**Closed rolling ball robot for motion experiments**

**Who and why**
- A university robotics group studies how to steer a ball that has fewer motors than directions to move in. It builds the robots itself, opens them often and changes them between experiments.

**What it must do**
- Roll as a closed ball, with everything inside and no more than two drive motors.
- Start from rest on a hard, level floor, whichever way up it lies.
- Reach 0.3 m/s, and change heading with no limit on turns or distance.
- Show its moving parts to students and cameras during a run.
- Measure acceleration and turn rate in three axes on board, and work by radio.
- Switch on and off without being opened, and stop its drives if the radio link is lost.
- Stay put on a bench when parked.

**Limits**
- Ball: at most 135 mm across and 600 g.
- Run time: 0.7 h at an average of 3 W, from a 7.4 V drive supply.
- Handling: survive an upright slip of 50 mm onto a hard floor.
- Surroundings: dry laboratory, 15 to 30 °C.

**Must fit**
- The lab's charger takes one-cell and two-cell lithium packs, the two-cell ones through three-way JST XH balance plugs.
- Lab rule: every lithium pack has its own protection circuit.

**Service**
- Batteries are replaced with ordinary hand tools, without soldering.

**Volume, cost and maker**
- Three robots a year.
- Cost aim: €4,000 each, including shop work.
- The maker is a small precision machine shop. There is no budget for moulds or dies, and one technician assembles each robot.

# The design

**What makes a ball roll**

1. **Torque needed.** Any hole or groove in the rolling surface is a step. I allow 2.5 mm at most. Tipping a 0.52 kg ball over that edge takes 0.52 × 9.81 × 1.25 = 6.4 mN·m. I aim for about twice that.

2. **Masses that swing inside.** A wheeled cart inside the shell depends on grip against the wall and scratches the window that the cameras need. Masses on three slides need three motors. A central pendulum reaching 31 mm sweeps a 62 mm circle through the space that batteries and boards need. Two eccentric discs, one at each end of a horizontal shaft, use the shallow spaces at the ball's sides. A second motor yaws the whole inner block against the shell and so aims the shaft.

3. **Rotors.** Each is brass, 39 mm across and 6 mm thick, with its centre 11.5 mm off the shaft. A full disc weighs 7,167 mm³ × 8.5 g/cm³ = 61 g, so two give 2 × 61 × 11.5 = 1.4 kg·mm, or 14 mN·m. Steel gives 8% less. Tungsten gives more, but works against the cost aim. The rotors' outer corners pass the shell's inner lip with about 2 mm to spare.

4. **Balance of the rest.** Any other offset mass eats into that torque. The base servo and floor plate sit low, so the upper shell wall is 2.2 mm against 1.5 mm below. A brass trim weight brings the block's centre of mass onto the yaw axis. About 2 mN·m of imbalance is left, which leaves 12 mN·m for rolling.

**Two axes that never wind up a wire**

5. **Motors.** Both are the same endless serial-bus servo, with gears and angle sensor inside. Separate motors, reducers and encoders would cost more and take more room.

6. **Pitch.** A servo has one output, but the shaft needs two free ends. The servo therefore lies beside the shaft and drives it through a 1:1 pair of 30-tooth, module 0.5 gears.
   - Torque: 14 mN·m needed, 90 rated, 280 at stall.
   - Speed: the rotors turn once per turn of the ball. At 400°/s that is 0.42 m/s unloaded, about 0.40 m/s at full rotor torque.
   - At stall the teeth carry 0.28 / 0.0075 = 37 N, about 59 MPa at the root. The 4 mm stainless shaft sees about 80 MPa at the gear's flat, bending and twist together, and the front 684 bearing about 30 N.

7. **Yaw.** All electronics ride on the inner block. The base servo hangs under it, and its output grips the shell, so no slip ring is needed. Taking 0.38 kg at a 30 mm radius, reaching 7 rad/s in 0.1 s needs about 24 mN·m. The servo is rated at 100 and stalls at 300.

**Holding the block in a closed ball**

8. **Yaw bearings.** The servo's own bearing is the lower one. The upper is a 683 bearing in the top disc, on a pin that floats 0.8 mm axially so that shell tolerances cannot load the servo. The upper half goes on blind, so a funnel finds the pin from 3 mm aside.

9. **Knocks.** The servo horn hangs from the floor plate on four rubber grommets. After 0.4 mm of travel the servo's case lands on a stop collar, past its output. I estimate 310 N for a 100 mm upright fall; force goes with the root of height, so 50 mm gives about 220 N. The 1 mm floor plate is 7075-T6 aluminium, estimated to yield at 380 N.

10. **Shell.** Clear polycarbonate takes knocks better than acrylic. Moulded halves need tools that three robots a year cannot pay for, so both halves are turned. They screw together on an M116 × 1 thread. Each half's bearing seat is true to its thread, which lines up the yaw bearings. Six tape strips in a shallow groove keep the halves from unscrewing.

11. **Block.** Two aluminium side plates carry the shaft, between a 3 mm polycarbonate lower deck and a 2 mm acrylic middle deck. Four posts, the carrier board and a clear bridge for the pin complete the stack.

**Power and leads**

12. **Supply.** Two 7.4 V, 180 mAh packs hold 2.66 Wh; 0.7 h at 3 W takes 2.1 Wh. They feed a 5 V, 3 A regulator, and both servos stalled draw 1.8 A. A separate 3.7 V cell feeds the controller. All packs have protection circuits. Packs, regulator input and cell use different plug series, so none fits another voltage's socket. The 5 V plugs are PH like the cell's, but three-way, and the central key keeps the two apart.

13. **Leads.** Power and servo leads run up round the block, clear of the rotors, to plugs on the carrier board. The packs' balance plugs hang at the front. None crosses a joint.

14. **Switching.** The slide switch on the carrier board is out of reach in a closed ball, so a magnet held to the shell works a reed switch near the board's rear edge. Each touch flips a latch chip, which switches the controller's 3.3 V.
   - Magnet: a 10 × 20 mm neodymium bar goes with the robot. Laid on the shell along the reed, it is 27 mm away, centre to centre, and gives 1.3 T × 1,571 mm³ / (4π × (27² + 10²)^1.5) = 6.8 mT, about 6 mT of it along the reed. A 20 ampere-turn reed needs about 2.5 mT.
   - Drives: both servos are fed through a 2 A load switch, against 1.8 A with both stalled. The remote sends a message every 0.1 s. After 0.5 s without one the controller opens the load switch; at 0.40 m/s the ball has then rolled 0.2 m. Without the 3.3 V the load switch is open too.

**Making three a year**

- Turned: shell halves, seat ring, stop collar, top disc, pin, shaft, bearing housings, hubs, rotors, trim weight, stand. Fits that must run true share one chucking.
- Milled: lower deck, bridge, side plates, acetal gear case, shaft flats. The shaft's ends are ground.
- Laser-cut: floor plate, middle deck, foam pads.
- Turned and hobbed: both gears.
- Printed in PETG, without supports: battery holders and gates.
- Etched and soldered: the FR4 carrier board.
- Bought: servos, bearings, posts, spacers, horn, grommets, electronics, batteries, fasteners, and the loose bar magnet, which is not in the model.

**Assembly and service**

1. Fit bearings and housings to the side plates. Build the servo, gears and shaft into the gear case, then add the plates.
2. Hang the spacers for the base servo under the lower deck. Mount the drive, then the rotors, whose dowels and shaft flats set them in phase.
3. Add posts, battery holders, base servo and batteries.
4. Close with the middle deck; add carrier board, plugs, bridge and pin.
5. Bond the top disc into the upper half and the seat ring into the lower half, then screw the floor plate with its horn onto the ring.
6. Lower the block onto the horn. Tighten the captive spline screw with a 1.5 mm key through the 2.5 mm vent.
7. Screw on the upper half and tape the seam.

For new batteries the block comes out the same way, and the packs slide out sideways once their gate is off.

**Check against the brief**

- Ball at most 135 mm: met, 120 mm.
- At most 600 g: about 520 g estimated; to be weighed.
- Two motors, visible mechanism: met.
- Starts in any attitude: 12 mN·m against 6.4 by calculation; to be tested.
- 0.3 m/s: 0.40 m/s calculated; to be tested.
- Heading and distance: both axes are endless, so no limit. Heading changes cleanly only with the poles vertical, every 188 mm. The floor hardly resists spin, so the shell turns back during a quick yaw and the gyro must correct for it. Steering is to be tested.
- 0.7 h at 3 W, 7.4 V: capacity suffices, with 79% of the drive packs used; to be tested.
- Three-axis sensing and radio: met, by an ADXL335 accelerometer, an ITG-3200 gyro and the controller's 2.4 GHz radio.
- Switching while closed, stop on radio loss: the carrier board has the reed switch, latch and load switch. By calculation the reed gets 6 mT against 2.5, and the load switch carries 1.8 A of its 2 A. The magnet's reach through the shell and the stop on radio loss are to be tested.
- 50 mm slip: to be tested. The lower deck, near 55 MPa, and the base servo's plastic lugs are the tightest places. Polycarbonate yields at about 60 MPa, so the deck must be stiffened round the hangers before release. The lug nearer the output takes 26/35 × 220 = 163 N; its strength must be asked of the servo's maker. A fall from a desk will damage the robot.
- 15 to 30 °C: about 17 K rise estimated, so 47 °C inside; to be tested.
- Parking: met, by a loose ring stand. Its seat is 43 mm across, so rolling out takes 0.52 × 9.81 × 21.5 = 110 mN·m, against 14 from the rotors.
- Pack protection, hand tools: met, by protected packs held with screws and plugs.
- Charger: met for the drive packs, by their three-way XH plugs. The logic cell has a two-way RCY plug; the lab has yet to say whether its charger takes that or needs an adapter lead. Each charge means removing the tape and the upper half.
- €4,000: not costed; parts and shop hours must be priced before release. Identical bought servos, brass rotors and no hard tooling serve it.
- Known weak spot: the grommets have 0.6 mm of rubber round each eyelet, 11 mm from the axis, so yaw can give by up to 3° under load. If that upsets steering, they must be harder than 40 Shore A.

design.py (build123d, millimetres) builds the pieces and their assembly, and ends with product, the parts list, where each made piece names the folder of its shop programs. Its other words: bodies: what moves as one, the first standing still; joins: how the copies of a body hold; joints: a tree, each at 0 in the pose drawn; holds_by: the pair that keeps a setting, or hand, or load; lifts_off: kept on by its weight, or free to be pulled out; flexible: thin and springy; couples: gears, screws, belts and cables; cables: drawn only; order: each copy with the way it comes from, and how far; show: about six seconds of the product at work; stands: false if it is held, hung or bolted down; yearly: how many are made in a year; spec: the ratings, loads, sizes and flows of such a product; drives: what moves each axis. Part 1 of 2:

FILE: design.py
"""A clear ball that rolls by swinging two eccentric brass rotors on an inner block that yaws."""
import math

from build123d import *


def row(ways, pitch):
    return [(k - (ways - 1) / 2) * pitch for k in range(ways)]


def around(radius, count, first=0):
    return [(radius * math.cos(a), radius * math.sin(a)) for a in (math.radians(first + 360 * k / count) for k in range(count))]


# Heights are measured from the ball's centre. The rotor shaft lies along y, the yaw axis along z.
CENTRE_Z = 70
LEAD = 0.3  # lead-in chamfer on bores, pilots and shaft ends
M2, M2_CLEAR, M25, M25_CLEAR, M3, M116 = 2, 2.2, 2.5, 2.7, 3, 116
PITCH = {M2: 0.4, M25: 0.45, M3: 0.5, M116: 1}
INSERT_D, INSERT_L = 3, 3  # M2 heat-set insert
GLUE_PLAY = 0.06

# Shell: two polycarbonate halves that screw together
BALL_R = 60
LOWER_R, UPPER_R = 58.5, 57.8  # insides; the thicker upper wall balances the base servo and the floor plate
LIP_H, LIP_BORE, LIP_ROOT, LIP_BLEND, LIP_LEAD = 5, 111.6, -2, -7.5, 0.7  # the lower half's lip carries the M116 x 1 thread
RELIEF_W, LIP_RELIEF, RIM_RELIEF, MOUTH_H = 1.5, 114.6, 116.2, 1  # thread run-outs and the upper half's plain mouth
RING_SEAT, DISC_SEAT = (55, 51.5), (47, 52.8)  # bore and depth; true to the thread, they put both yaw bearings on one line
SEAT_H, SEAT_LEDGE, POLE_FLAT = 1.5, 1.5, 18
VENT_D = 2.5  # lets warm air out, and a key in to the spline screw
TAPE_W, TAPE_T, TAPE_ARC, TAPE_COUNT, TAPE_FIRST = 2.2, 0.15, 44, 6, 2.5  # keeps the halves from unscrewing
REBATE_W = 2.4  # sinks the tape flush with the rolling surface

# Stand
STAND_D, STAND_H, STAND_ROUND, STAND_FOOT = 68, 14, 3, 0.5
STAND_BORE = 34

# Floor plate, seat ring and horn. The horn floats on four grommets, which take up knocks and what is left of misalignment.
FLOOR_Z, FLOOR_D = -45.5, 70
FLOOR_T = 1  # brass-coloured aluminium
RING_Z = FLOOR_Z - FLOOR_T
RING_D, RING_BORE, RING_T = RING_SEAT[0] - GLUE_PLAY, 43, RING_SEAT[1] + RING_Z  # seat ring under the plate
RING_SCREWS = around(24.5, 3, -90)
HORN_R, HORN_ARM, HORN_T, HORN_HUB_D, HORN_TURN = 11, 5.5, 2.5, 9, 45
HORN_SCREWS = around(HORN_R, 4, HORN_TURN)
GROMMET_D, GROMMET_WAIST, GROMMET_FLANGE, GROMMET_SQUEEZE = 5.5, 4, 1.2, 0.2  # the eyelet sets how far each flange is squeezed
EYELET_D, EYELET_BORE, EYELET_RIM, EYELET_T = 2.8, 2.1, 5, 0.2
GROMMET_Z, GROMMET_H = RING_Z - GROMMET_FLANGE, FLOOR_T + 2 * GROMMET_FLANGE
STOP_D, STOP_SPIGOT, STOP_HOLE, STOP_GAP = 14, 12.3, 12.5, 0.4  # a harder knock lands the servo's case on this collar, past its output

# Top disc and pivot
DISC_Z, DISC_D = 50, 57
DISC_R, DISC_SPIGOT, DISC_TOP = UPPER_R - GLUE_PLAY, DISC_SEAT[0] - GLUE_PLAY, DISC_SEAT[1] - DISC_Z
DISC_T, DISC_BOSS_D, DISC_H = DISC_TOP - SEAT_H - 0.2, 32, 5.4
PIVOT_BEARING = (3, 7, 3)  # 683: bore, outside, width
PIVOT_SEAT, PIVOT_RELIEF = PIVOT_BEARING[1] + 0.04, 5.5
FUNNEL_D, FUNNEL_THROAT = 7.2, 3.4  # finds the pin's point from 3 aside
PIN_D = 4
PIN_FOOT_D, PIN_FOOT_T, PIN_RECESS, PIN_TAP = 7.45, 1, 7.5, 6  # the foot is centred in the bridge
JOURNAL_D, JOURNAL_L, POINT_D, POINT_L = 2.98, 5.3, 1, 1.5
PIN_FLOAT = 0.8  # the journal slides so far in its bearing; in a knock the pin's shoulder then lands in the funnel

# Mini servo, measured from its top face along the output
SERVO_L, SERVO_W, SERVO_H, SERVO_NOSE, SERVO_CORNER = 30, 13, 24, 6.5, 1.6
SERVO_MID = SERVO_NOSE - SERVO_L / 2
LUG_L, LUG_W, LUG_T, LUG_DROP, LUG_PITCH = 39.5, 11, 2, 5, 35  # the servo's mounting lugs
LUG_XS = (SERVO_MID - LUG_PITCH / 2, SERVO_MID + LUG_PITCH / 2)
SERVO_BOSS_D, SERVO_BOSS_H, COLLAR_D, COLLAR_TOP, OUTPUT_DEPTH = 10, 1.7, 7, 2, 4
SPLINE_TEETH, SPLINE_D, SPLINE_ROOT, SPLINE_TOP, SPLINE_PLAY, OUTPUT_TAP = 24, 5.8, 5.4, 5.9, 0.04, 6.5  # 24-tooth servo spline
SERVO_OUTLET = (SERVO_NOSE - SERVO_L - 1, 4, -18)
SERVO_PLAY = 0.2

# Decks, posts and bridge
DECK_T, DECK_W, DECK_CORNER = 2, 51, 6
DECK_Z, DECK_XS = -18, (-48, 38)  # top of the lower deck
LOWER_T = 3  # this deck carries the whole block on the base servo
UNDER_Z = DECK_Z - LOWER_T
POST_X, POST_Y, POST_D, POST_H = 32, 19, 6, 30
POSTS = [(-POST_X, -POST_Y), (POST_X, POST_Y), (POST_X, -POST_Y), (-POST_X, POST_Y)]  # the last two carry the bridge
MID_Z, MID_L, MID_CORNER = DECK_Z + POST_H, 72, 3
MID_TOP = MID_Z + DECK_T
TONGUE_W = 16  # reaches over the logic cell
SPACER_AF, SPACER_STUD, SPACER_TAP, SPACER_L = 4, 6, 6, 10
HANGER_L = 14
YAW_SERVO_Z = UNDER_Z - HANGER_L - LUG_T - LUG_DROP
HORN_Z, STOP_H, STOP_BORE = YAW_SERVO_Z - GROMMET_Z, YAW_SERVO_Z - STOP_GAP - FLOOR_Z, SERVO_BOSS_D + 2 * STOP_GAP
HANGER_WASHER = (M2_CLEAR, 5, 0.3)  # ISO 7089 M2, captive on its screw
BOARD_Z, BOARD_L, BOARD_W, BOARD_T, BOARD_CORNER = MID_TOP + SPACER_L, 71, 46, 1.6, 1.5
BOARD_TOP = BOARD_Z + BOARD_T
BRIDGE_Z = BOARD_TOP + SPACER_L
BRIDGE_W, BRIDGE_END, BRIDGE_T, BRIDGE_END_T, BRIDGE_STEP = 20, 8, 4, 3, 33  # stiff against twist; the ends step down under the shell
BRIDGE_SPAN, BRIDGE_TURN = 2 * math.hypot(POST_X, POST_Y), -math.degrees(math.atan2(POST_Y, POST_X))
PIN_Z = BRIDGE_Z + BRIDGE_T - PIN_FOOT_T
PIN_L = DISC_Z + (FUNNEL_D - PIN_D) / 2 - PIN_FLOAT - PIN_Z

# Side plates and bearing housings; places on them are (x, z)
SIDE_Y, SIDE_T, SIDE_XS = 20, 4, (-28.5, 12.5)
SIDE_OUT = SIDE_Y + SIDE_T
EDGE_XS, EDGE_TAP = (-20, 0), 4.6
EDGE_SCREWS = [(x, side * (SIDE_Y + SIDE_T / 2)) for side in (-1, 1) for x in EDGE_XS]
DOWEL_D, DOWEL_L, DOWEL_FIT, DOWEL_ROOM = 2.5, 8, 0.02, 0.6  # holes are reamed DOWEL_FIT under or over size, and go DOWEL_ROOM past the tip
DOWEL_PRESS, DOWEL_SLIP = DOWEL_D - DOWEL_FIT, DOWEL_D + DOWEL_FIT
CASE_DOWELS, CASE_SCREWS = [(-24, 7.5), (9, 8)], [(-16, 4), (8.5, -12)]
SHAFT_BEARING = (4, 9, 4)  # 684: bore, outside, width
HOUSING_D, HOUSING_T, HOUSING_SCREWS = 19, 4.5, around(7, 2)
HOUSING_SEAT = SHAFT_BEARING[1] - 0.01  # light press
PILOT_BORE, PILOT_D, PILOT_L, HOUSING_HOLE = 10, 9.98, 2.5, 7.8

# 1:1 spur pair and its case
MODULE, TEETH, PRESSURE_ANGLE, BACKLASH, FACE_W = 0.5, 30, 20, 0.05, 3.5
GEAR_D = MODULE * (TEETH + 2)
DRIVE_AT = (-12, -9)  # the rotor servo's output, 15 from the shaft
MESH_TURN = math.degrees(math.atan2(DRIVE_AT[1], DRIVE_AT[0]))
PITCH_SERVO_Y = 8.5
GEAR_HUB_D, GEAR_HUB_L, SERVO_HUB_D, SERVO_HUB_L = 12, 5, 9, 0.5
GEAR_Y = PITCH_SERVO_Y + COLLAR_TOP + SERVO_HUB_L
GEAR_SET, GEAR_SET_TURN = FACE_W + GEAR_HUB_L / 2, 90 - MESH_TURN  # on top when the first tooth points at the servo gear
WASHER = (M25_CLEAR, 8, 0.8)  # DIN 9021 M2.5
CASE_Y, CASE_WALL, CASE_CORNER = PITCH_SERVO_Y - LUG_DROP, 4, 2
CASE_H = SIDE_Y - CASE_Y
CASE_XS, CASE_ZS = (-41, 12.2), (-17.7, 11.5)
CASE_BOSSES = [((-28, -12), (0.5, CASE_ZS[1])), ((5, CASE_XS[1]), CASE_ZS)]
GEAR_ROOM, CASE_SHAFT_HOLE, CASE_TAP = 18, 5.5, 7.5
CASE_DOWEL_DEPTH = DOWEL_L - SIDE_T + DOWEL_ROOM

# Shaft, hubs and rotors. Their weight gives the ball 14 mN m; all else is balanced about its centre within about 2 mN m.
SHAFT_BORE, SHAFT_D, SHAFT_L = 4, 3.99, 94
BEARING_Y = SIDE_OUT + HOUSING_T - SHAFT_BEARING[2]
BODY_D, BODY_YS = 4.9, (-GEAR_Y, BEARING_Y - 0.5)  # the gear seats on the front shoulder
FLAT_Z, FLAT_L = 1.5, 5  # flats under the set screws
ROTOR_D, ROTOR_T, ROTOR_OFFSET, ROTOR_Y, ROTOR_BORE = 39, 6, 11.5, 38, 8
SPIGOT_D, SPIGOT_L = ROTOR_BORE - 0.04, SHAFT_L / 2 - ROTOR_Y  # bonded with retaining compound, which leaves the shaft's bore at size
HUB_D, HUB_L, HUB_NOSE_D, END_PLAY = 16, 6, 5.4, 0.05  # behind the rotor
HUB_REACH = ROTOR_Y - SIDE_OUT - HOUSING_T - END_PLAY
GEAR_REACH = BEARING_Y - END_PLAY - GEAR_Y  # the noses of gear and hub hold the front bearing between them
HUB_SET, HUB_ROUND = HUB_L / 2, 1.5
CLOCK_D, CLOCK_L, CLOCK_R, CLOCK_DEPTH = 2, 6, 6, 3  # dowel that sets each rotor's phase
CLOCK_BORE, CLOCK_HUB_DEPTH = CLOCK_D + DOWEL_FIT, CLOCK_L - CLOCK_DEPTH + DOWEL_ROOM
FLAT_YS = (-ROTOR_Y + HUB_SET, -GEAR_Y - GEAR_SET, ROTOR_Y - HUB_SET)
HUB_SCREW_L, GEAR_SCREW_L = 6, 4

# Batteries, their holders and the regulator
PACK, PACK_ROUND, PACK_XS = (9, 28, 24), 1.5, (18.5, 27.7)
CELL, CELL_X = (4, 20, 24), -44.5
HOLDER_FLOOR, HOLDER_WALL, HOLDER_H, HOLDER_PLAY, HOLDER_HOLE, EAR_W, EAR_T = 4, 1.2, 8, 0.25, 2.4, 6, 2
PACK_Z, EAR_TOP = DECK_Z + HOLDER_FLOOR, DECK_Z + EAR_T
TRAY_X = sum(PACK_XS) / 2
TRAY_ROOM = (PACK_XS[1] - PACK_XS[0] + PACK[0] + 2 * HOLDER_PLAY, PACK[1] + 2 * HOLDER_PLAY)
TRAY_SCREWS = [(16, -19), (25.5, -19)]  # long screws, whose ends stand out under the deck
TRAY_LIP, TRAY_NOTCH = 5, 14
TRAY_BACK_H, TRAY_RELIEF_D, TRAY_RELIEF_H = 29, 6, 2.4  # keep the packs off the trim weight and the hanger screw
GATE_X, GATE_SCREW_X = TRAY_X + TRAY_ROOM[0] / 2, 38  # with the gate off, the packs slide out between the posts
GATE_T, GATE_H, GATE_TAB = 2.5, 5, 7
RIBBON_W, RIBBON_T, RIBBON_TAB, RIBBON_SHORT = 10, 0.2, 17, 2  # its tab hangs on the outer pack, and draws both packs out
CELL_ROOM = (CELL[0] + 2 * HOLDER_PLAY, CELL[1] + 2 * HOLDER_PLAY)
CELL_SCREWS = [(CELL_X, -14.5), (CELL_X, 14.5)]
PAD, PAD_YS = (16, 4, 3), (-8, 8)  # foam that holds the batteries down, squeezed by a third
STRIP = (16, 6, 1)  # double-sided foam tape
REGULATOR, REGULATOR_AT = (25, 12, 7), (-16.5, -13.5)
LINE_AT, LINE_TURN, LINE_FLOOR = (22.5, -12), 205, 8.7
BALANCE_PLUG, BALANCE_AT = (10, 4, 7.5), [(11.5, -29, -17.5), (25.5, -25.5, -17.5)]
TRIM_D, TRIM_L, TRIM_TAP, TRIM_AT = 12, 20, 5.5, (19, 22.5)  # brings the block's centre of mass onto the yaw axis

# Connectors and modules on the carrier board; places are (x, y, turn)
PIN_PITCH, LEG_D, LEG_HOLE, LEG_L, HEADER_H = 2.54, 0.64, 1, BOARD_T + 1.2, 2.5
SOCKET_WALL, SOCKET_FLOOR, KEY_W, PLUG_RIM = 0.6, 1.2, 1.4, 1
# Packs, regulator and cell each have a JST series of their own, so that no plug fits another voltage's socket
XH2 = dict(ways=2, pitch=2.5, length=7.4, width=5.75, high=7, mated=9.8, row=-0.5)
EH2 = dict(ways=2, pitch=2.5, length=7.5, width=3.8, high=6, mated=8.1, row=-0.3)
PH2 = dict(ways=2, pitch=2, length=5.9, width=4.5, high=6, mated=8, row=-0.55)
PH3 = dict(PH2, ways=3, length=7.9)
RCY = dict(ways=2, pitch=2.5, length=7.2, width=4.7, high=13, mated=19, row=0)  # wire to wire only
FRONT_ROW, REAR_ROW = -18.5, 19.5
SOCKETS = {"pack A": (XH2, (-6.8, FRONT_ROW, -90)), "pack B": (XH2, (6.5, FRONT_ROW, -90)),
           "regulator in": (EH2, (-19, FRONT_ROW, -90)), "cell": (PH2, (17.5, REAR_ROW, 0)),
           "rotor servo": (PH3, (-12.6, FRONT_ROW, 90)), "regulator out": (PH3, (-1, FRONT_ROW, 90)), "base servo": (PH3, (8.5, REAR_ROW, 0))}
SWITCH, SWITCH_AT, SWITCH_KNOB = (9.5, 7, 9.5), (14.8, -19), (3, 5, 3)  # the knob stands out over the board's front edge
SWITCH_LEGS = [(i * PIN_PITCH, j * PIN_PITCH * 0.75) for j in (-1, 1) for i in (-1, 0, 1)]
REED, REED_FOOT, REED_AT = (12, 2.5, 2.5), (16, 1, 0.3), (-18, 20)  # near the rear edge, where a magnet on the shell reaches it
CHIP, CHIP_FOOT, CHIP_PITCH = (2.9, 1.6, 1.1), (0.4, 2.8, 0.2), 0.95  # SOT-23-6
LATCH_AT, LOAD_SWITCH_AT = (-5, 20), (-1, -12)
# Adafruit Feather standard: 2 x 0.9 inch, rows of 16 and 12 pins 0.8 inch apart, level at the end away from the USB socket
CONTROLLER, CONTROLLER_AT = (20 * PIN_PITCH, 9 * PIN_PITCH, 1.6), (0, 2)  # behind the plugs
CONTROLLER_Z, LONG_WAYS, SHORT_WAYS, HEADER_SPAN = BOARD_TOP + HEADER_H, 16, 12, 8 * PIN_PITCH
LONG_AT = (CONTROLLER_AT[0], CONTROLLER_AT[1] + HEADER_SPAN / 2, 180)
SHORT_AT = (CONTROLLER_AT[0] - (LONG_WAYS - SHORT_WAYS) * PIN_PITCH / 2, CONTROLLER_AT[1] - HEADER_SPAN / 2, 0)
SENSOR, SENSOR_WAYS, SENSOR_ROW, SENSOR_AT = (18, 18, 1.2), 6, 7.5, [(-9.5, 2, 180), (9.5, 2, 0)]  # under the carrier

BASE = (Align.CENTER, Align.CENTER, Align.MIN)
HUNG = (Align.CENTER, Align.CENTER, Align.MAX)


def sphere_r(radius, z):
    """Radius of a sphere's section at height z; also the height at a section's radius."""
    return math.sqrt(radius**2 - z**2)


def rims(part, d, *heights):
    """The round edges of diameter d centred at these heights."""
    return [e for e in part.edges().filter_by(GeomType.CIRCLE) if abs(2 * e.radius - d) < 1e-3 and any(abs(e.arc_center.Z - z) < 1e-3 for z in heights)]


def panel(xs, ys, corner):
    """A rounded rectangle between two x and two y."""
    with BuildSketch() as sketch:
        with Locations((sum(xs) / 2, sum(ys) / 2)):
            RectangleRounded(xs[1] - xs[0], ys[1] - ys[0], corner)
    return sketch.sketch


def spline_points(play=0):
    tips, roots = around((SPLINE_D + play) / 2, SPLINE_TEETH), around((SPLINE_ROOT + play) / 2, SPLINE_TEETH, 180 / SPLINE_TEETH)
    return [p for pair in zip(tips, roots) for p in pair]


def gear_outline():
    """Involute teeth, the first one on +x."""
    pitch_r, angle = MODULE * TEETH / 2, math.radians(PRESSURE_ANGLE)
    base_r, root_r, tip_r = pitch_r * math.cos(angle), pitch_r - 1.25 * MODULE, GEAR_D / 2
    involute = lambda a: math.tan(a) - a
    half = lambda r: (math.pi * MODULE / 2 - BACKLASH) / (2 * pitch_r) + involute(angle) - involute(math.acos(min(base_r / r, 1)))
    at = lambda r, a: (r * math.cos(a), r * math.sin(a))
    step = 2 * math.pi / TEETH
    with BuildSketch() as sketch:
        with BuildLine():
            for a in (k * step for k in range(TEETH)):
                for side in (-1, 1):
                    Line(at(root_r, a + side * half(root_r)), at(base_r, a + side * half(base_r)))
                    ThreePointArc(*(at(r, a + side * half(r)) for r in (base_r, pitch_r, tip_r)))
                ThreePointArc(*(at(tip_r, a + side * half(tip_r)) for side in (-1, 0, 1)))
                ThreePointArc(at(root_r, a + half(root_r)), at(root_r, a + step / 2), at(root_r, a + step - half(root_r)))
        make_face()
    return sketch.sketch


def turned(place, x, y):
    """A point of a part that stands at a place (x, y, turn)."""
    return tuple((Pos(*place[:2]) * Rot(0, 0, place[2]) * Pos(x, y)).position)[:2]


def contacts(kind):
    return [(x, kind["row"]) for x in row(kind["ways"], kind["pitch"])]


def board_legs():
    """Where each connector's, switch's and module's legs pass the carrier board."""
    legs = {name: [turned(place, x, y) for x, y in contacts(kind)] for name, (kind, place) in SOCKETS.items()}
    legs["switch"] = [turned((*SWITCH_AT, 0), x, y) for x, y in SWITCH_LEGS]
    legs["controller"] = [turned(at, x, 0) for at, ways in ((LONG_AT, LONG_WAYS), (SHORT_AT, SHORT_WAYS)) for x in row(ways, PIN_PITCH)]
    for name, at in zip(("accelerometer", "gyro"), SENSOR_AT):
        legs[name] = [turned(at, SENSOR_ROW, y) for y in row(SENSOR_WAYS, PIN_PITCH)]
    return legs


# ---------------------------------------------------------------- shell and stand


def seat_corners(radius, seat, way):
    """The stepped seat inside a half, as (r, z) from the sphere to the sphere; way is 1 for the upper half, -1 for the lower."""
    r, mouth, inner = seat[0] / 2, seat[1] - SEAT_H, seat[0] / 2 - SEAT_LEDGE
    corners = [(sphere_r(radius, mouth), mouth), (r + LEAD, mouth), (r, mouth + LEAD), (r, seat[1]), (inner, seat[1]), (inner, sphere_r(radius, inner))]
    return [(x, way * z) for x, z in corners]


def seam_band(width):
    """The section of the tape, or of its rebate."""
    with BuildSketch() as sketch:
        Circle(BALL_R)
        Circle(BALL_R - TAPE_T, mode=Mode.SUBTRACT)
        Rectangle(2 * BALL_R, width, align=(Align.MIN, Align.CENTER), mode=Mode.INTERSECT)
    return sketch.sketch


def half_section(radius, seat, way, rim):
    """A half's wall. rim: its corners from the equator outside to the sphere inside."""
    step, flat = seat_corners(radius, seat, way), (POLE_FLAT / 2, way * sphere_r(radius, POLE_FLAT / 2))
    with BuildSketch() as sketch:
        with BuildLine():
            CenterArc((0, 0), BALL_R, 0, way * 90)
            Polyline((BALL_R, 0), *rim)
            RadiusArc(rim[-1], step[0], -way * radius)
            Polyline(*step)
            RadiusArc(step[-1], flat, -way * radius)
            Polyline(flat, (0, flat[1]), (0, way * BALL_R))
        make_face()
        add(seam_band(REBATE_W), mode=Mode.SUBTRACT)
    return sketch.sketch


def make_lower_shell():
    thread_r, relief_r, bore_r, blend_r = M116 / 2, LIP_RELIEF / 2, LIP_BORE / 2, sphere_r(LOWER_R, LIP_BLEND)
    rim = [(relief_r, 0), (relief_r, RELIEF_W), (thread_r, RELIEF_W), (thread_r, LIP_H - LIP_LEAD), (thread_r - LIP_LEAD, LIP_H),
           (bore_r, LIP_H), (bore_r, LIP_ROOT), (blend_r, LIP_BLEND + RELIEF_W), (blend_r, LIP_BLEND)]
    with BuildPart() as shell:
        revolve(Plane.XZ * half_section(LOWER_R, RING_SEAT, -1, rim), Axis.Z)
        Hole(VENT_D / 2)
    return shell.part


def make_upper_shell():
    thread_r, relief_r, top = M116 / 2, RIM_RELIEF / 2, LIP_H + RELIEF_W
    rim = [(relief_r + LEAD, 0), (relief_r, LEAD), (relief_r, MOUTH_H), (thread_r, MOUTH_H), (thread_r, LIP_H), (relief_r, LIP_H),
           (relief_r, top), (sphere_r(UPPER_R, top), top)]
    with BuildPart() as shell:
        revolve(Plane.XZ * half_section(UPPER_R, DISC_SEAT, 1, rim), Axis.Z)
    return shell.part


def make_seam_tape():
    with BuildPart() as tape:
        revolve(Plane.XZ.rotated((0, 0, -TAPE_ARC / 2)) * seam_band(TAPE_W), Axis.Z, TAPE_ARC)
    return tape.part


def make_stand():
    with BuildPart() as stand:
        Cylinder(STAND_D / 2, STAND_H, align=BASE)
        fillet(rims(stand, STAND_D, STAND_H), STAND_ROUND)
        Hole(STAND_BORE / 2)
        chamfer(rims(stand, STAND_D, 0) + rims(stand, STAND_BORE, 0), STAND_FOOT)
        with Locations((0, 0, CENTRE_Z)):
            Sphere(BALL_R, mode=Mode.SUBTRACT)  # seat
    return stand.part


def make_seat_ring():
    with BuildPart() as ring:
        Cylinder(RING_D / 2, RING_T, align=HUNG)
        chamfer(rims(ring, RING_D, -RING_T), LEAD)
        Hole(RING_BORE / 2)
        with Locations(*RING_SCREWS):
            Hole(INSERT_D / 2)
    return ring.part


def make_floor_plate():
    with BuildPart() as plate:
        with BuildSketch():
            Circle(FLOOR_D / 2)
            for places, d in (([(0, 0)], STOP_HOLE), (HORN_SCREWS, GROMMET_WAIST), (RING_SCREWS, M2_CLEAR)):
                with Locations(*places):
                    Circle(d / 2, mode=Mode.SUBTRACT)
        extrude(amount=FLOOR_T)
    return plate.part


def make_stop_collar():
    with BuildPart() as collar:
        Cylinder(STOP_D / 2, STOP_H, align=BASE)
        Cylinder(STOP_SPIGOT / 2, FLOOR_T, align=HUNG)
        Hole(STOP_BORE / 2)
        chamfer(rims(collar, STOP_SPIGOT, -FLOOR_T), LEAD)
    return collar.part


def make_top_disc():
    with BuildPart() as disc:
        Cylinder(DISC_D / 2, DISC_T, align=BASE)
        with Locations((0, 0, -DISC_Z)):
            Sphere(DISC_R, mode=Mode.INTERSECT)
        Cylinder(DISC_SPIGOT / 2, DISC_TOP, align=BASE)
        Cylinder(DISC_BOSS_D / 2, DISC_H, align=BASE)
        Hole(FUNNEL_THROAT / 2)
        Cone(FUNNEL_D / 2, 0, FUNNEL_D / 2, align=BASE, mode=Mode.SUBTRACT)
        with Locations((0, 0, DISC_H)):
            Cylinder(PIVOT_SEAT / 2, PIVOT_BEARING[2], align=HUNG, mode=Mode.SUBTRACT)
            Cylinder(PIVOT_RELIEF / 2, PIVOT_BEARING[2] + LEAD, align=HUNG, mode=Mode.SUBTRACT)
        chamfer(rims(disc, PIVOT_SEAT, DISC_H) + rims(disc, DISC_BOSS_D, DISC_H) + rims(disc, DISC_SPIGOT, DISC_TOP), LEAD)
    return disc.part


# ---------------------------------------------------------------- inner block


def make_lower_deck():
    window_l, window_w = SERVO_L + SERVO_PLAY, SERVO_W + SERVO_PLAY
    with BuildPart() as deck:
        with BuildSketch():
            add(panel(DECK_XS, (-DECK_W / 2, DECK_W / 2), DECK_CORNER))
            with Locations((-SERVO_MID, 0)):
                RectangleRounded(window_l, window_w, SERVO_CORNER, mode=Mode.SUBTRACT)  # locates the base servo
            with Locations(*POSTS):
                Circle(M25_CLEAR / 2, mode=Mode.SUBTRACT)
            with Locations(*EDGE_SCREWS, *[(-x, 0) for x in LUG_XS], *TRAY_SCREWS):
                Circle(M2_CLEAR / 2, mode=Mode.SUBTRACT)
            with Locations(*CELL_SCREWS):
                Circle(INSERT_D / 2, mode=Mode.SUBTRACT)
        extrude(amount=LOWER_T)
    return deck.part


def make_middle_deck():
    with BuildPart() as deck:
        with BuildSketch() as sketch:
            RectangleRounded(MID_L, DECK_W, MID_CORNER)
            add(panel((DECK_XS[0], 0), (-TONGUE_W / 2, TONGUE_W / 2), MID_CORNER))
            fillet([v for v in sketch.vertices() if abs(v.X + MID_L / 2) < 1e-6 and abs(v.Y) < TONGUE_W], MID_CORNER)
            with Locations(*POSTS, TRIM_AT):
                Circle(M25_CLEAR / 2, mode=Mode.SUBTRACT)
            with Locations(*EDGE_SCREWS):
                Circle(M2_CLEAR / 2, mode=Mode.SUBTRACT)
        extrude(amount=DECK_T)
    return deck.part


def make_bridge():
    slope = math.asin((BRIDGE_W - BRIDGE_END) / BRIDGE_SPAN)
    touch = lambda x, d, sx, sy: (sx * (x + d / 2 * math.sin(slope)), sy * d / 2 * math.cos(slope))
    with BuildPart() as bridge:
        with BuildSketch():
            with BuildLine():
                for s in (-1, 1):
                    ThreePointArc(touch(0, BRIDGE_W, -1, s), (0, s * BRIDGE_W / 2), touch(0, BRIDGE_W, 1, s))
                    ThreePointArc(touch(BRIDGE_SPAN / 2, BRIDGE_END, s, -1), (s * (BRIDGE_SPAN + BRIDGE_END) / 2, 0), touch(BRIDGE_SPAN / 2, BRIDGE_END, s, 1))
                    for t in (-1, 1):
                        Line(touch(0, BRIDGE_W, s, t), touch(BRIDGE_SPAN / 2, BRIDGE_END, s, t))
            make_face()
            with GridLocations(BRIDGE_SPAN, 0, 2, 1):
                Circle(M25_CLEAR / 2, mode=Mode.SUBTRACT)
            Circle(M2_CLEAR / 2, mode=Mode.SUBTRACT)
        extrude(amount=BRIDGE_T)
        with Locations((0, 0, BRIDGE_T)):
            Cylinder(PIN_RECESS / 2, PIN_FOOT_T, align=HUNG, mode=Mode.SUBTRACT)
        with Locations(*[(x, 0, BRIDGE_END_T) for x in row(2, 2 * BRIDGE_STEP + BRIDGE_W)]):
            Box(BRIDGE_W, BRIDGE_W, BRIDGE_T, align=BASE, mode=Mode.SUBTRACT)
    return bridge.part


def pin_corners():
    """The top pin's outside, as (diameter, z) from its point to its foot."""
    tip = PIN_L + JOURNAL_L
    return [(POINT_D, tip), (JOURNAL_D, tip - POINT_L), (JOURNAL_D, PIN_L + (PIN_D - JOURNAL_D) / 2), (PIN_D, PIN_L),
            (PIN_D, PIN_FOOT_T), (PIN_FOOT_D, PIN_FOOT_T), (PIN_FOOT_D, 0)]


def make_top_pin():
    with BuildPart() as pin:
        with BuildSketch(Plane.XZ):
            Polygon((0, 0), *[(d / 2, z) for d, z in reversed(pin_corners())], (0, PIN_L + JOURNAL_L), align=None)
        revolve(axis=Axis.Z)
        Cylinder(M2 / 2, PIN_TAP, align=BASE, mode=Mode.SUBTRACT)
    return pin.part


def make_side_plate():
    with BuildPart() as plate:
        with BuildSketch():
            with Locations((sum(SIDE_XS) / 2, (DECK_Z + MID_Z) / 2)):
                Rectangle(SIDE_XS[1] - SIDE_XS[0], POST_H)
            Circle(PILOT_BORE / 2, mode=Mode.SUBTRACT)
            for places, d in ((HOUSING_SCREWS, M2), (CASE_DOWELS, DOWEL_PRESS), (CASE_SCREWS, M25_CLEAR)):
                with Locations(*places):
                    Circle(d / 2, mode=Mode.SUBTRACT)
        extrude(amount=SIDE_T)
        chamfer(rims(plate, PILOT_BORE, 0, SIDE_T), LEAD)
        for y, way in ((MID_Z, 1), (DECK_Z, -1)):
            with Locations(*[Plane((x, y, SIDE_T / 2), z_dir=(0, way, 0)) for x in EDGE_XS]):
                Cylinder(M2 / 2, EDGE_TAP, align=HUNG, mode=Mode.SUBTRACT)
    return plate.part


def make_bearing_housing():
    with BuildPart() as housing:
        Cylinder(HOUSING_D / 2, HOUSING_T, align=BASE)
        Cylinder(PILOT_D / 2, PILOT_L, align=HUNG)
        Hole(HOUSING_HOLE / 2)
        with Locations((0, 0, HOUSING_T)):
            Cylinder(HOUSING_SEAT / 2, SHAFT_BEARING[2], align=HUNG, mode=Mode.SUBTRACT)
        chamfer(rims(housing, HOUSING_D, HOUSING_T) + rims(housing, HOUSING_SEAT, HOUSING_T) + rims(housing, PILOT_D, -PILOT_L), LEAD)
        with Locations(*HOUSING_SCREWS):
            Hole(M2_CLEAR / 2)
    return housing.part


def case_bosses():
    """The two bosses that stand the gear case off its side plate, clear of the gears."""
    with BuildSketch() as sketch:
        for xs, zs in CASE_BOSSES:
            add(panel(xs, zs, CASE_CORNER))
        Circle(GEAR_ROOM / 2, mode=Mode.SUBTRACT)
    return sketch.sketch


def make_gear_case():
    with BuildPart() as case:
        extrude(panel(CASE_XS, CASE_ZS, CASE_CORNER), CASE_WALL)
        extrude(case_bosses(), CASE_H)
        with BuildSketch():
            with Locations((DRIVE_AT[0] + SERVO_MID, DRIVE_AT[1])):
                RectangleRounded(SERVO_L + SERVO_PLAY, SERVO_W + SERVO_PLAY, SERVO_CORNER)
            Circle(CASE_SHAFT_HOLE / 2)
            with Locations(*[(DRIVE_AT[0] + x, DRIVE_AT[1]) for x in LUG_XS]):
                Circle(M2 / 2)
        extrude(amount=CASE_WALL, mode=Mode.SUBTRACT)
        for places, d, depth in ((CASE_DOWELS, DOWEL_SLIP, CASE_DOWEL_DEPTH), (CASE_SCREWS, M25, CASE_TAP)):
            with Locations(*[(x, y, CASE_H) for x, y in places]):
                Cylinder(d / 2, depth, align=HUNG, mode=Mode.SUBTRACT)
    return case.part


def gate_tab():
    """The tab that takes the gate's screw, on the tray and on the gate."""
    with BuildSketch() as sketch:
        with Locations((GATE_SCREW_X, 0)):
            Circle(GATE_TAB / 2)
            Rectangle(GATE_SCREW_X - GATE_X, GATE_TAB, align=(Align.MAX, Align.CENTER))
    return sketch.sketch


def make_pack_gate():
    with BuildPart() as gate:
        with BuildSketch():
            with Locations((GATE_X + GATE_T / 2, 0)):
                RectangleRounded(GATE_T, PACK[1], 0.5)
            add(gate_tab())
            with Locations((GATE_SCREW_X, 0)):
                Circle(HOLDER_HOLE / 2, mode=Mode.SUBTRACT)
        extrude(amount=GATE_H)
    return gate.part


def make_pack_tray():
    room_l, room_w = TRAY_ROOM
    with BuildPart() as tray:
        with BuildSketch():
            with Locations((TRAY_X, 0)):
                RectangleRounded(room_l + 2 * HOLDER_WALL, room_w + 2 * HOLDER_WALL, HOLDER_WALL)
        extrude(amount=HOLDER_H)
        (left, y), (right, _) = TRAY_SCREWS
        extrude(panel((left - EAR_W / 2, right + EAR_W / 2), (y - EAR_W / 2, 0), EAR_W / 2), EAR_T)
        extrude(gate_tab(), HOLDER_FLOOR)
        with Locations((TRAY_X + HOLDER_WALL, 0, HOLDER_FLOOR)):
            Box(room_l + 2 * HOLDER_WALL, room_w, HOLDER_H, align=BASE, mode=Mode.SUBTRACT)
        with Locations((GATE_SCREW_X, 0)):
            Hole(INSERT_D / 2)
        with Locations((TRAY_X, -room_w / 2, TRAY_LIP)):
            Box(TRAY_NOTCH, 4 * HOLDER_WALL, HOLDER_H, align=BASE, mode=Mode.SUBTRACT)
        with Locations(*TRAY_SCREWS):
            Hole(HOLDER_HOLE / 2)
        with Locations((-LUG_XS[0], 0)):
            Cylinder(TRAY_RELIEF_D / 2, TRAY_RELIEF_H, align=BASE, mode=Mode.SUBTRACT)
        with Locations((TRAY_X, (room_w + HOLDER_WALL) / 2)):
            Box(room_l, HOLDER_WALL, TRAY_BACK_H, align=BASE)
        with Locations((TRAY_X, 0, HOLDER_FLOOR)):
            Box(room_l, RIBBON_W + 2 * HOLDER_PLAY, RIBBON_T, align=HUNG, mode=Mode.SUBTRACT)  # bed of the pull ribbon
    return tray.part


def make_cell_holder():
    room_l, room_w = CELL_ROOM
    with BuildPart() as holder:
        with BuildSketch():
            RectangleRounded(room_l + 2 * HOLDER_WALL, room_w + 2 * HOLDER_WALL, HOLDER_WALL)
            split(bisect_by=Plane.YZ.offset(-CELL[0] / 2))  # open to the outside, where the gate closes it
        extrude(amount=HOLDER_H)
        with BuildSketch():
            SlotCenterToCenter(CELL_SCREWS[1][1] - CELL_SCREWS[0][1], EAR_W, rotation=90)
        extrude(amount=EAR_T)
        with Locations((0, 0, HOLDER_FLOOR)):
            Box(room_l, room_w, HOLDER_H, align=BASE, mode=Mode.SUBTRACT)
        with Locations(*[(0, y) for _, y in CELL_SCREWS]):
            Hole(HOLDER_HOLE / 2)
    return holder.part


def make_cell_gate():
    """Its ears are slotted: with the holder's screws eased it slides off, and the cell after it."""
    wall, ear = (-CELL_ROOM[0] / 2 - HOLDER_WALL, -CELL_ROOM[0] / 2), EAR_W / 2 - HOLDER_PLAY
    with BuildPart() as gate:
        with BuildSketch():
            for _, y in CELL_SCREWS:
                add(panel((wall[0], EAR_W / 2), (y - ear, y + ear), 0.5))
                with Locations((EAR_W / 2, y)):
                    SlotCenterToCenter(EAR_W, HOLDER_HOLE, mode=Mode.SUBTRACT)
        extrude(amount=EAR_T)
        extrude(panel(wall, [y for _, y in CELL_SCREWS], 0.5), HOLDER_H - EAR_T)
    return gate.part


def make_trim_weight():
    with BuildPart() as weight:
        Cylinder(TRIM_D / 2, TRIM_L, align=HUNG)
        chamfer(weight.edges().filter_by(GeomType.CIRCLE), LEAD)
        Cylinder(M25 / 2, TRIM_TAP, align=HUNG, mode=Mode.SUBTRACT)
    return weight.part


def make_foam_pad():
    with BuildPart() as pad:
        with BuildSketch():
            RectangleRounded(PAD[0], PAD[1], 1)
        extrude(amount=PAD[2])
    return pad.part


def make_carrier_board():
    with BuildPart() as board:
        with BuildSketch():
            RectangleRounded(BOARD_L, BOARD_W, BOARD_CORNER)
            with Locations(*POSTS):
                Circle(M25_CLEAR / 2, mode=Mode.SUBTRACT)
            with Locations(*[p for legs in board_legs().values() for p in legs]):
                Circle(LEG_HOLE / 2, mode=Mode.SUBTRACT)
        extrude(amount=BOARD_T)
    return board.part


# ---------------------------------------------------------------- rotor drive


def make_shaft():
    with BuildPart() as shaft:
        Cylinder(SHAFT_D / 2, SHAFT_L)
        chamfer(shaft.edges().filter_by(GeomType.CIRCLE), LEAD)
        with Locations((0, 0, -BODY_YS[0])):
            Cylinder(BODY_D / 2, BODY_YS[1] - BODY_YS[0], align=HUNG)
        with Locations(*[(0, FLAT_Z + SHAFT_D / 2, -y) for y in FLAT_YS]):
            Box(SHAFT_D, SHAFT_D, FLAT_L, mode=Mode.SUBTRACT)
    return shaft.part


def make_shaft_gear():
    with BuildPart() as gear:
        extrude(gear_outline(), FACE_W)
        Cylinder(GEAR_HUB_D / 2, FACE_W + GEAR_HUB_L, align=BASE)
        Cylinder(HUB_NOSE_D / 2, GEAR_REACH, align=BASE)
        Hole(SHAFT_BORE / 2)
        chamfer(rims(gear, GEAR_HUB_D, FACE_W + GEAR_HUB_L), LEAD)
        chamfer(rims(gear, SHAFT_BORE, 0, GEAR_REACH), LEAD / 2)
        with Locations(Rot(0, 0, GEAR_SET_TURN) * Pos(0, 0, GEAR_SET) * Rot(0, 90, 0)):
            Cylinder(M3 / 2, GEAR_HUB_D, align=BASE, mode=Mode.SUBTRACT)
    return gear.part


def make_servo_gear():
    with BuildPart() as gear:
        extrude(gear_outline(), FACE_W)
        Cylinder(SERVO_HUB_D / 2, SERVO_HUB_L, align=HUNG)
        with BuildSketch():
            Polygon(*spline_points(SPLINE_PLAY), align=None)  # mates with the 24-tooth servo spline
        extrude(amount=FACE_W, both=True, mode=Mode.SUBTRACT)
    return gear.part


def make_rotor():
    with BuildPart() as rotor:
        Cylinder(ROTOR_D / 2, ROTOR_T, align=BASE)
        chamfer(rotor.edges().filter_by(GeomType.CIRCLE), LEAD)
        with Locations((0, ROTOR_OFFSET)):
            Hole(ROTOR_BORE / 2)
        chamfer(rims(rotor, ROTOR_BORE, 0), LEAD)
        with Locations((0, ROTOR_OFFSET - CLOCK_R)):
            Cylinder(CLOCK_BORE / 2, CLOCK_DEPTH, align=BASE, mode=Mode.SUBTRACT)
    return rotor.part


def make_rotor_hub():
    with BuildPart() as hub:
        Cylinder(SPIGOT_D / 2, SPIGOT_L, align=BASE)
        for d, length in ((HUB_D, HUB_L), (HUB_NOSE_D, HUB_REACH)):
            Cylinder(d / 2, length, align=HUNG)
        Hole(SHAFT_BORE / 2)
        fillet(rims(hub, SPIGOT_D, SPIGOT_L), HUB_ROUND)
        chamfer(rims(hub, HUB_D, -HUB_L) + rims(hub, SHAFT_BORE, SPIGOT_L, -HUB_REACH), LEAD)
        with Locations((0, -CLOCK_R)):
            Cylinder(CLOCK_BORE / 2, CLOCK_HUB_DEPTH, align=HUNG, mode=Mode.SUBTRACT)
        with Locations(Pos(0, 0, -HUB_SET) * Rot(-90, 0, 0)):
            Cylinder(M3 / 2, HUB_D, align=BASE, mode=Mode.SUBTRACT)
    return hub.part


# ---------------------------------------------------------------- bought units


def make_servo_case():
    with BuildPart() as case:
        with BuildSketch():
            with Locations((SERVO_MID, 0)):
                RectangleRounded(SERVO_L, SERVO_W, SERVO_CORNER)
        extrude(amount=-SERVO_H)
        chamfer(case.faces().sort_by(Axis.Z)[-1].edges(), 2 * LEAD)
        with BuildSketch(Plane.XY.offset(-LUG_DROP)):
            with Locations((SERVO_MID, 0)):
                RectangleRounded(LUG_L, LUG_W, SERVO_CORNER)
            with Locations(*[(x, 0) for x in LUG_XS]):
                Circle(M2_CLEAR / 2, mode=Mode.SUBTRACT)
        extrude(amount=-LUG_T)
        Cylinder(SERVO_BOSS_D / 2, SERVO_BOSS_H, align=BASE)
        with Locations((0, 0, -OUTPUT_DEPTH)):
            Cylinder(COLLAR_D / 2 + 0.03, SERVO_H, align=BASE, mode=Mode.SUBTRACT)
        with Locations(Pos(SERVO_OUTLET) * Pos(1, 0, 0)):
            Box(2, 2, 4.5)  # lead grommet
    return case.part


def make_servo_output():
    with BuildPart() as output:
        with Locations((0, 0, COLLAR_TOP)):
            Cylinder(COLLAR_D / 2, COLLAR_TOP + OUTPUT_DEPTH, align=HUNG)
        with BuildSketch():
            Polygon(*spline_points(), align=None)
        extrude(amount=SPLINE_TOP)
        with Locations((0, 0, SPLINE_TOP)):
            Cylinder(M25 / 2, OUTPUT_TAP, align=HUNG, mode=Mode.SUBTRACT)
    return output.part


def make_servo_horn():
    with BuildPart() as horn:
        with BuildSketch(Plane.XY.offset(HORN_Z)):
            Circle(HORN_HUB_D / 2)
            for turn in (HORN_TURN, -HORN_TURN):
                SlotCenterToCenter(2 * HORN_R, HORN_ARM, rotation=turn)
        extrude(amount=HORN_T)
        with Locations((0, 0, HORN_Z)):
            Cylinder(HORN_HUB_D / 2, HORN_Z - COLLAR_TOP, align=HUNG)
        chamfer(rims(horn, HORN_HUB_D, COLLAR_TOP), LEAD)
        with BuildSketch():
            Polygon(*spline_points(SPLINE_PLAY), align=None)
        extrude(amount=SPLINE_TOP + 0.1, mode=Mode.SUBTRACT)
        Hole(M25_CLEAR / 2)
        with Locations(*HORN_SCREWS):
            Hole(M2 / 2)
    return horn.part


def make_grommet():
    with BuildPart() as grommet:
        Cylinder(GROMMET_WAIST / 2, GROMMET_H, align=BASE)
        with Locations((0, 0, -GROMMET_SQUEEZE), (0, 0, GROMMET_H - GROMMET_FLANGE)):
            Cylinder(GROMMET_D / 2, GROMMET_FLANGE + GROMMET_SQUEEZE, align=BASE)
        chamfer(rims(grommet, GROMMET_D, -GROMMET_SQUEEZE, GROMMET_H + GROMMET_SQUEEZE), LEAD)
        Hole(EYELET_D / 2)
    return grommet.part


def make_eyelet():
    with BuildPart() as eyelet:
        Cylinder(EYELET_D / 2, GROMMET_H, align=BASE)
        with Locations((0, 0, GROMMET_H)):
            Cylinder(EYELET_RIM / 2, EYELET_T, align=BASE)
        Hole(EYELET_BORE / 2)
    return eyelet.part


def make_bearing_ring(size, outer):
    bore, outside, width = size
    race = bore + (outside - bore) * (0.4 if outer else 0.32)
    with BuildPart() as ring:
        Cylinder((outside if outer else race) / 2, width, align=BASE)
        Hole((race if outer else bore) / 2)
        if outer:
            chamfer(rims(ring, outside, 0, width), LEAD)
    return ring.part


def make_pan_screw(d, length):
    head_d, head_h = {M2: (4, 1.6), M25: (5, 2.1)}[d]
    with BuildPart() as screw:
        Cylinder(head_d / 2, head_h, align=BASE)
        fillet(rims(screw, head_d, head_h), head_h / 2)
        Cylinder(d / 2, length, align=HUNG)
        chamfer(rims(screw, d, -length), 0.12 * d)
        with Locations((0, 0, head_h)):
            for turn in (0, 90):
                Box(d, d / 4, head_h / 2, rotation=(0, 0, turn), align=HUNG, mode=Mode.SUBTRACT)
    return screw.part


def make_button_screw():
    head_d, head_h, length = 4.7, 1.4, 8  # ISO 7380 M2.5 x 8
    with BuildPart() as screw:
        Cylinder(head_d / 2, head_h, align=BASE)
        fillet(rims(screw, head_d, head_h), head_h - 0.2)
        Cylinder(M25 / 2, length, align=HUNG)
        chamfer(rims(screw, M25, -length), LEAD)
        with BuildSketch(Plane.XY.offset(head_h)):
            RegularPolygon(0.75, 6, major_radius=False)
        extrude(amount=-1, mode=Mode.SUBTRACT)
    return screw.part


def make_set_screw(length):
    with BuildPart() as screw:
        Cylinder(M3 / 2, length, align=HUNG)
        chamfer(rims(screw, M3, -length), 0.12 * M3)
        with BuildSketch():
            RegularPolygon(0.75, 6, major_radius=False)
        extrude(amount=-1.2, mode=Mode.SUBTRACT)
    return screw.part


def make_nut():
    with BuildPart() as nut:
        with BuildSketch():
            RegularPolygon(2, 6, major_radius=False)
        extrude(amount=1.6)
        Cylinder(1.9, 2.2, align=BASE)  # collar with the nylon ring
        Hole(M2 / 2)
    return nut.part


def make_insert():
    with BuildPart() as insert:
        Cylinder(INSERT_D / 2, INSERT_L, align=HUNG)
        Hole(M2 / 2)
    return insert.part


def make_washer(size):
    bore, outside, thick = size
    with BuildPart() as washer:
        Cylinder(outside / 2, thick, align=BASE)
        Hole(bore / 2)
    return washer.part


def make_dowel(d, length):
    with BuildPart() as dowel:
        Cylinder(d / 2, length, align=BASE)
        chamfer(dowel.edges().filter_by(GeomType.CIRCLE), d / 10)
    return dowel.part


def make_corner_post():
    with BuildPart() as post:
        Cylinder(POST_D / 2, POST_H, align=BASE)
        with Locations((0, 0, 0), (0, 0, POST_H - SPACER_TAP)):
            Cylinder(M25 / 2, SPACER_TAP, align=BASE, mode=Mode.SUBTRACT)
    return post.part


def make_spacer():
    with BuildPart() as spacer:
        with BuildSketch():
            RegularPolygon(SPACER_AF / 2, 6, major_radius=False)
        extrude(amount=SPACER_L)
        Cylinder(M25 / 2, SPACER_STUD, align=HUNG)
        with Locations((0, 0, SPACER_L)):
            Cylinder(M25 / 2, SPACER_TAP, align=HUNG, mode=Mode.SUBTRACT)
    return spacer.part


def make_hanger():
    with BuildPart() as hanger:
        with BuildSketch():
            RegularPolygon(SPACER_AF / 2, 6, major_radius=False, rotation=30)
        extrude(amount=HANGER_L)
        with Locations((0, 0, 0), (0, 0, HANGER_L - SPACER_TAP)):
            Cylinder(M2 / 2, SPACER_TAP, align=BASE, mode=Mode.SUBTRACT)
    return hanger.part


def make_sleeved(size, corner):
    """A battery or the regulator in its shrink sleeve."""
    with BuildPart() as unit:
        Box(*size, align=BASE)
        fillet(unit.edges(), corner)
    return unit.part


def make_foam_tape():
    with BuildPart() as tape:
        Box(*STRIP, align=BASE)
    return tape.part


def make_pull_ribbon():
    """Glued to the tray's floor, it runs under, behind and over both packs."""
    length, high = PACK_XS[1] - PACK_XS[0] + PACK[0], PACK[2]
    with BuildPart() as ribbon:
        with BuildSketch(Plane.XZ):
            with Locations((0, high / 2)):
                RectangleRounded(length + 2 * RIBBON_T, high + 2 * RIBBON_T, PACK_ROUND + RIBBON_T)
                RectangleRounded(length, high, PACK_ROUND, mode=Mode.SUBTRACT)
            with Locations((length / 2 - RIBBON_SHORT, high - RIBBON_TAB)):
                Rectangle(length, high, align=(Align.MIN, Align.MAX), mode=Mode.SUBTRACT)
        extrude(amount=RIBBON_W / 2, both=True)
    return ribbon.part


def socket_room(kind):
    return kind["length"] - 2 * SOCKET_WALL, kind["width"] - 2 * SOCKET_WALL


def make_socket(kind, floor=SOCKET_FLOOR, legs=LEG_L):
    """A shrouded socket with a key slot in one long wall."""
    high = kind["high"]
    with BuildPart() as socket:
        Box(kind["length"], kind["width"], high, align=BASE)
        with Locations((0, 0, floor)):
            Box(*socket_room(kind), high, align=BASE, mode=Mode.SUBTRACT)
            with Locations((0, kind["width"] / 2)):
                Box(KEY_W, 4 * SOCKET_WALL, high, align=BASE, mode=Mode.SUBTRACT)
        with Locations(*[(x, y, high - LEAD) for x, y in contacts(kind)]):
            Cylinder(LEG_D / 2, high - LEAD + legs, align=HUNG)
    return socket.part


def make_plug(kind, floor=SOCKET_FLOOR, rim=PLUG_RIM):
    """A keyed plug; its origin is the face that enters the socket. A board socket's plug has a rim to pull it by."""
    length = kind["mated"] - floor
    with BuildPart() as plug:
        Box(*socket_room(kind), length, align=BASE)
        chamfer(plug.faces().sort_by(Axis.Z)[0].edges(), LEAD)
        with Locations((0, kind["width"] / 2 - SOCKET_WALL, LEAD)):
            Box(KEY_W - 0.2, 2 * SOCKET_WALL, length - LEAD, align=BASE)
        if rim:
            with Locations((0, 0, length)):
                Box(kind["length"], kind["width"], rim, align=HUNG)
        with Locations(*contacts(kind)):
            Hole(LEG_D / 2)
    return plug.part


def make_balance_plug():
    length, width, high = BALANCE_PLUG
    with BuildPart() as plug:
        Box(length - 1, width, high, align=BASE)
        with Locations((0, 0, high)):
            Box(length, width, 1, align=HUNG)
            with GridLocations(XH2["pitch"], 0, 3, 1):
                Box(1.8, 2.6, 1, align=HUNG, mode=Mode.SUBTRACT)
        with Locations(*[(x, -width / 2) for x in row(2, 2 * XH2["pitch"])]):
            Box(0.8, 1.2, high - 1, align=BASE)  # polarising ribs
    return plug.part


def make_main_switch():
    with BuildPart() as switch:
        Box(*SWITCH, align=BASE)
        fillet(switch.edges().filter_by(Axis.Z), 1)
        with Locations((-SWITCH_KNOB[0] / 2, -(SWITCH[1] + SWITCH_KNOB[1]) / 2, SWITCH[2] / 2)):
            Box(*SWITCH_KNOB, align=BASE)
        with Locations(*SWITCH_LEGS):
            Cylinder(LEG_D / 2, LEG_L, align=HUNG)
    return switch.part


def make_flat_part(size, foot, places=(0,)):
    """A surface-mounted part on flat feet that run across under it."""
    with BuildPart() as part:
        Box(*size, align=BASE)
        with Locations(*[(x, 0) for x in places]):
            Box(*foot, align=BASE)
    return part.part


def make_pin_header(ways):
    with BuildPart() as header:
        Box(ways * PIN_PITCH, PIN_PITCH, HEADER_H, align=BASE)
        with Locations(*[(x, 0, -LEG_L) for x in row(ways, PIN_PITCH)]):
            Cylinder(LEG_D / 2, 2 * LEG_L + HEADER_H, align=BASE)
    return header.part


def make_controller():
    length, width, thick = CONTROLLER
    with BuildPart() as controller:
        with BuildSketch():
            RectangleRounded(length, width, PIN_PITCH)
            with Locations(*[(x - CONTROLLER_AT[0], y - CONTROLLER_AT[1]) for x, y in board_legs()["controller"]]):
                Circle(LEG_HOLE / 2, mode=Mode.SUBTRACT)
            with GridLocations(length - 2 * PIN_PITCH, width - 2 * PIN_PITCH, 2, 2):
                Circle(PIN_PITCH / 2, mode=Mode.SUBTRACT)
        extrude(amount=thick)
        with Locations((-length / 2 + 8, 0, thick)):
            Box(16, 10, 2, align=BASE)  # radio
        with Locations((0, 0, thick)):
            Box(7, 7, 1, rotation=(0, 0, 45), align=BASE)  # processor
        with Locations((14.5, -width / 2 + 4, thick)):
            Box(8, 7.5, 5.5, align=BASE)  # its own battery socket, unused
        with Locations((length / 2 - 2, 0, thick)):
            Box(5.5, 7.5, 2.7, align=BASE)  # USB socket
    return controller.part


def make_sensor(chip):
    """A sensor module that hangs on its own pin header."""
    with BuildPart() as sensor:
        with Locations((0, 0, -HEADER_H)):
            Box(*SENSOR, align=HUNG)
            Box(*chip, align=BASE)
        with Locations((SENSOR_ROW, 0)):
            Box(PIN_PITCH, SENSOR_WAYS * PIN_PITCH, HEADER_H, align=HUNG)
        with Locations(*[(SENSOR_ROW, y) for y in row(SENSOR_WAYS, PIN_PITCH)]):
            Cylinder(LEG_D / 2, LEG_L, align=BASE)
    return sensor.part


# ---------------------------------------------------------------- places


def at(x=0, y=0, z=0, turn=0):
    """A place measured from the ball's centre."""
    return Pos(x, y, CENTRE_Z + z) * Rot(0, 0, turn)


def front(x, z, out):
    """A place that faces -y, so far out from the centre."""
    return at(x, -out, z) * Rot(90, 0, 0)


def both_ends(out, x=0, z=0):
    """The same place at the front and at the rear end of the shaft."""
    return [at(turn=turn) * Pos(x, -out, z) * Rot(90, 0, 0) for turn in (0, 180)]


def on_board(*names, lift=0):
    """The places of these sockets, or, lifted, of their plugs."""
    return [at(x, y, BOARD_TOP + lift, turn) for _, (x, y, turn) in map(SOCKETS.get, names)]


FLIP = Rot(0, 180, 0)
YAW_SERVO = at(z=YAW_SERVO_Z) * FLIP
PITCH_SERVO = front(*DRIVE_AT, PITCH_SERVO_Y)

PITCH_OUTPUT = PITCH_SERVO * Rot(0, 0, MESH_TURN + 180 / TEETH)
LINE = at(*LINE_AT, MID_TOP + STRIP[2] + RCY["width"] / 2, LINE_TURN) * Rot(0, 90, 0) * Rot(0, 0, 90)
LINE_PLUG = LINE * Pos(0, 0, LINE_FLOOR)
PACK_SOCKETS, SERVO_SOCKETS = ("pack A", "pack B"), ("rotor servo", "regulator out", "base servo")

if __name__ == "__main__":
    screw = {(d, length): make_pan_screw(d, length) for d, length in ((M2, 4), (M2, 6), (M2, 8), (M2, 12), (M25, 6), (M25, 8), (M25, 10))}
    servo_case, servo_output = make_servo_case(), make_servo_output()
    side_plate, housing, rotor, hub = make_side_plate(), make_bearing_housing(), make_rotor(), make_rotor_hub()
    outer_ring, inner_ring = make_bearing_ring(SHAFT_BEARING, True), make_bearing_ring(SHAFT_BEARING, False)
    tape, post, hanger, nut, hub_screw = make_seam_tape(), make_corner_post(), make_hanger(), make_nut(), make_set_screw(HUB_SCREW_L)
    hex_spacer, case_dowel, rotor_dowel = make_spacer(), make_dowel(DOWEL_D, DOWEL_L), make_dowel(CLOCK_D, CLOCK_L)
    pack, pad, strip, balance_plug = make_sleeved(PACK, PACK_ROUND), make_foam_pad(), make_foam_tape(), make_balance_plug()
    power_socket, power_plug, servo_socket, servo_plug = make_socket(XH2), make_plug(XH2), make_socket(PH3), make_plug(PH3)
    button_screw, insert, grommet, eyelet, hanger_washer = make_button_screw(), make_insert(), make_grommet(), make_eyelet(), make_washer(HANGER_WASHER)
    assembly = Compound(children=[
        Pos(0, 0, 0) * make_stand(),  # Stand-1
        at() * make_lower_shell(),  # Lower shell-1
        at() * make_upper_shell(),  # Upper shell-1
        *[at(turn=TAPE_FIRST + 360 * k / TAPE_COUNT) * tape for k in range(TAPE_COUNT)],  # Seam tape
        at(z=RING_Z) * make_seat_ring(),  # Seat ring-1
        *[at(x, y, RING_Z) * insert for x, y in RING_SCREWS],  # Ring insert
        at(z=RING_Z) * make_floor_plate(),  # Floor plate-1
        *[at(x, y, FLOOR_Z) * screw[M2, 4] for x, y in RING_SCREWS],  # Ring screw
        at(z=FLOOR_Z) * make_stop_collar(),  # Stop collar-1
        *[at(x, y, GROMMET_Z) * grommet for x, y in HORN_SCREWS],  # Grommet
        *[at(x, y, GROMMET_Z) * eyelet for x, y in HORN_SCREWS],  # Eyelet
        YAW_SERVO * make_servo_horn(),  # Servo horn-1
        *[at(x, y, GROMMET_Z + GROMMET_H + EYELET_T) * screw[M2, 6] for x, y in HORN_SCREWS],  # Horn screw
        at(z=DISC_Z) * make_top_disc(),  # Top disc-1
        at(z=DISC_Z + DISC_H - PIVOT_BEARING[2]) * make_bearing_ring(PIVOT_BEARING, True),  # Pivot bearing outer-1
        at(z=DISC_Z + DISC_H - PIVOT_BEARING[2]) * make_bearing_ring(PIVOT_BEARING, False),  # Pivot bearing inner-1
        *[place * servo_case for place in (YAW_SERVO, PITCH_SERVO)],  # Servo case
        *[place * servo_output for place in (YAW_SERVO, PITCH_OUTPUT)],  # Servo output
        at(z=GROMMET_Z - HORN_T) * FLIP * button_screw,  # Spline screw-1
        PITCH_SERVO * Pos(0, 0, GEAR_Y + FACE_W + WASHER[2] - PITCH_SERVO_Y) * screw[M25, 6],  # Output screw-1
        *[YAW_SERVO * Pos(x, 0, -LUG_DROP) * screw[M2, 6] for x in LUG_XS],  # Lug screw
        *[PITCH_SERVO * Pos(x, 0, -LUG_DROP - LUG_T) * FLIP * screw[M2, 6] for x in LUG_XS],  # Lug screw
        at(z=UNDER_Z) * make_lower_deck(),  # Lower deck-1
        *[at(-x, 0, UNDER_Z - HANGER_L) * hanger for x in LUG_XS],  # Hanger
        *[at(-x, 0, DECK_Z) * hanger_washer for x in LUG_XS],  # Hanger washer
        *[at(-x, 0, DECK_Z + HANGER_WASHER[2]) * screw[M2, 8] for x in LUG_XS],  # Hanger screw
        *[front(0, 0, out) * side_plate for out in (SIDE_Y, -SIDE_OUT)],  # Side plate
        *[at(x, y, UNDER_Z) * FLIP * screw[M2, 6] for x, y in EDGE_SCREWS],  # Plate screw
        *[at(x, y, MID_TOP) * screw[M2, 6] for x, y in EDGE_SCREWS],  # Plate screw
        *[place * housing for place in both_ends(SIDE_OUT)],  # Bearing housing
        *[place * Pos(x, y) * screw[M2, 8] for place in both_ends(SIDE_OUT + HOUSING_T) for x, y in HOUSING_SCREWS],  # Housing screw
        *[place * outer_ring for place in both_ends(BEARING_Y)],  # Shaft bearing outer
        *[place * inner_ring for place in both_ends(BEARING_Y)],  # Shaft bearing inner
        front(0, 0, CASE_Y) * make_gear_case(),  # Gear case-1
        *[front(x, z, SIDE_OUT - DOWEL_L) * case_dowel for x, z in CASE_DOWELS],  # Case dowel
        *[front(x, z, SIDE_OUT) * screw[M25, 10] for x, z in CASE_SCREWS],  # Case screw
        PITCH_OUTPUT * Pos(0, 0, GEAR_Y - PITCH_SERVO_Y) * make_servo_gear(),  # Servo gear-1
        front(*DRIVE_AT, GEAR_Y + FACE_W) * make_washer(WASHER),  # Gear washer-1
        front(0, 0, GEAR_Y) * Rot(0, 0, MESH_TURN) * make_shaft_gear(),  # Shaft gear-1
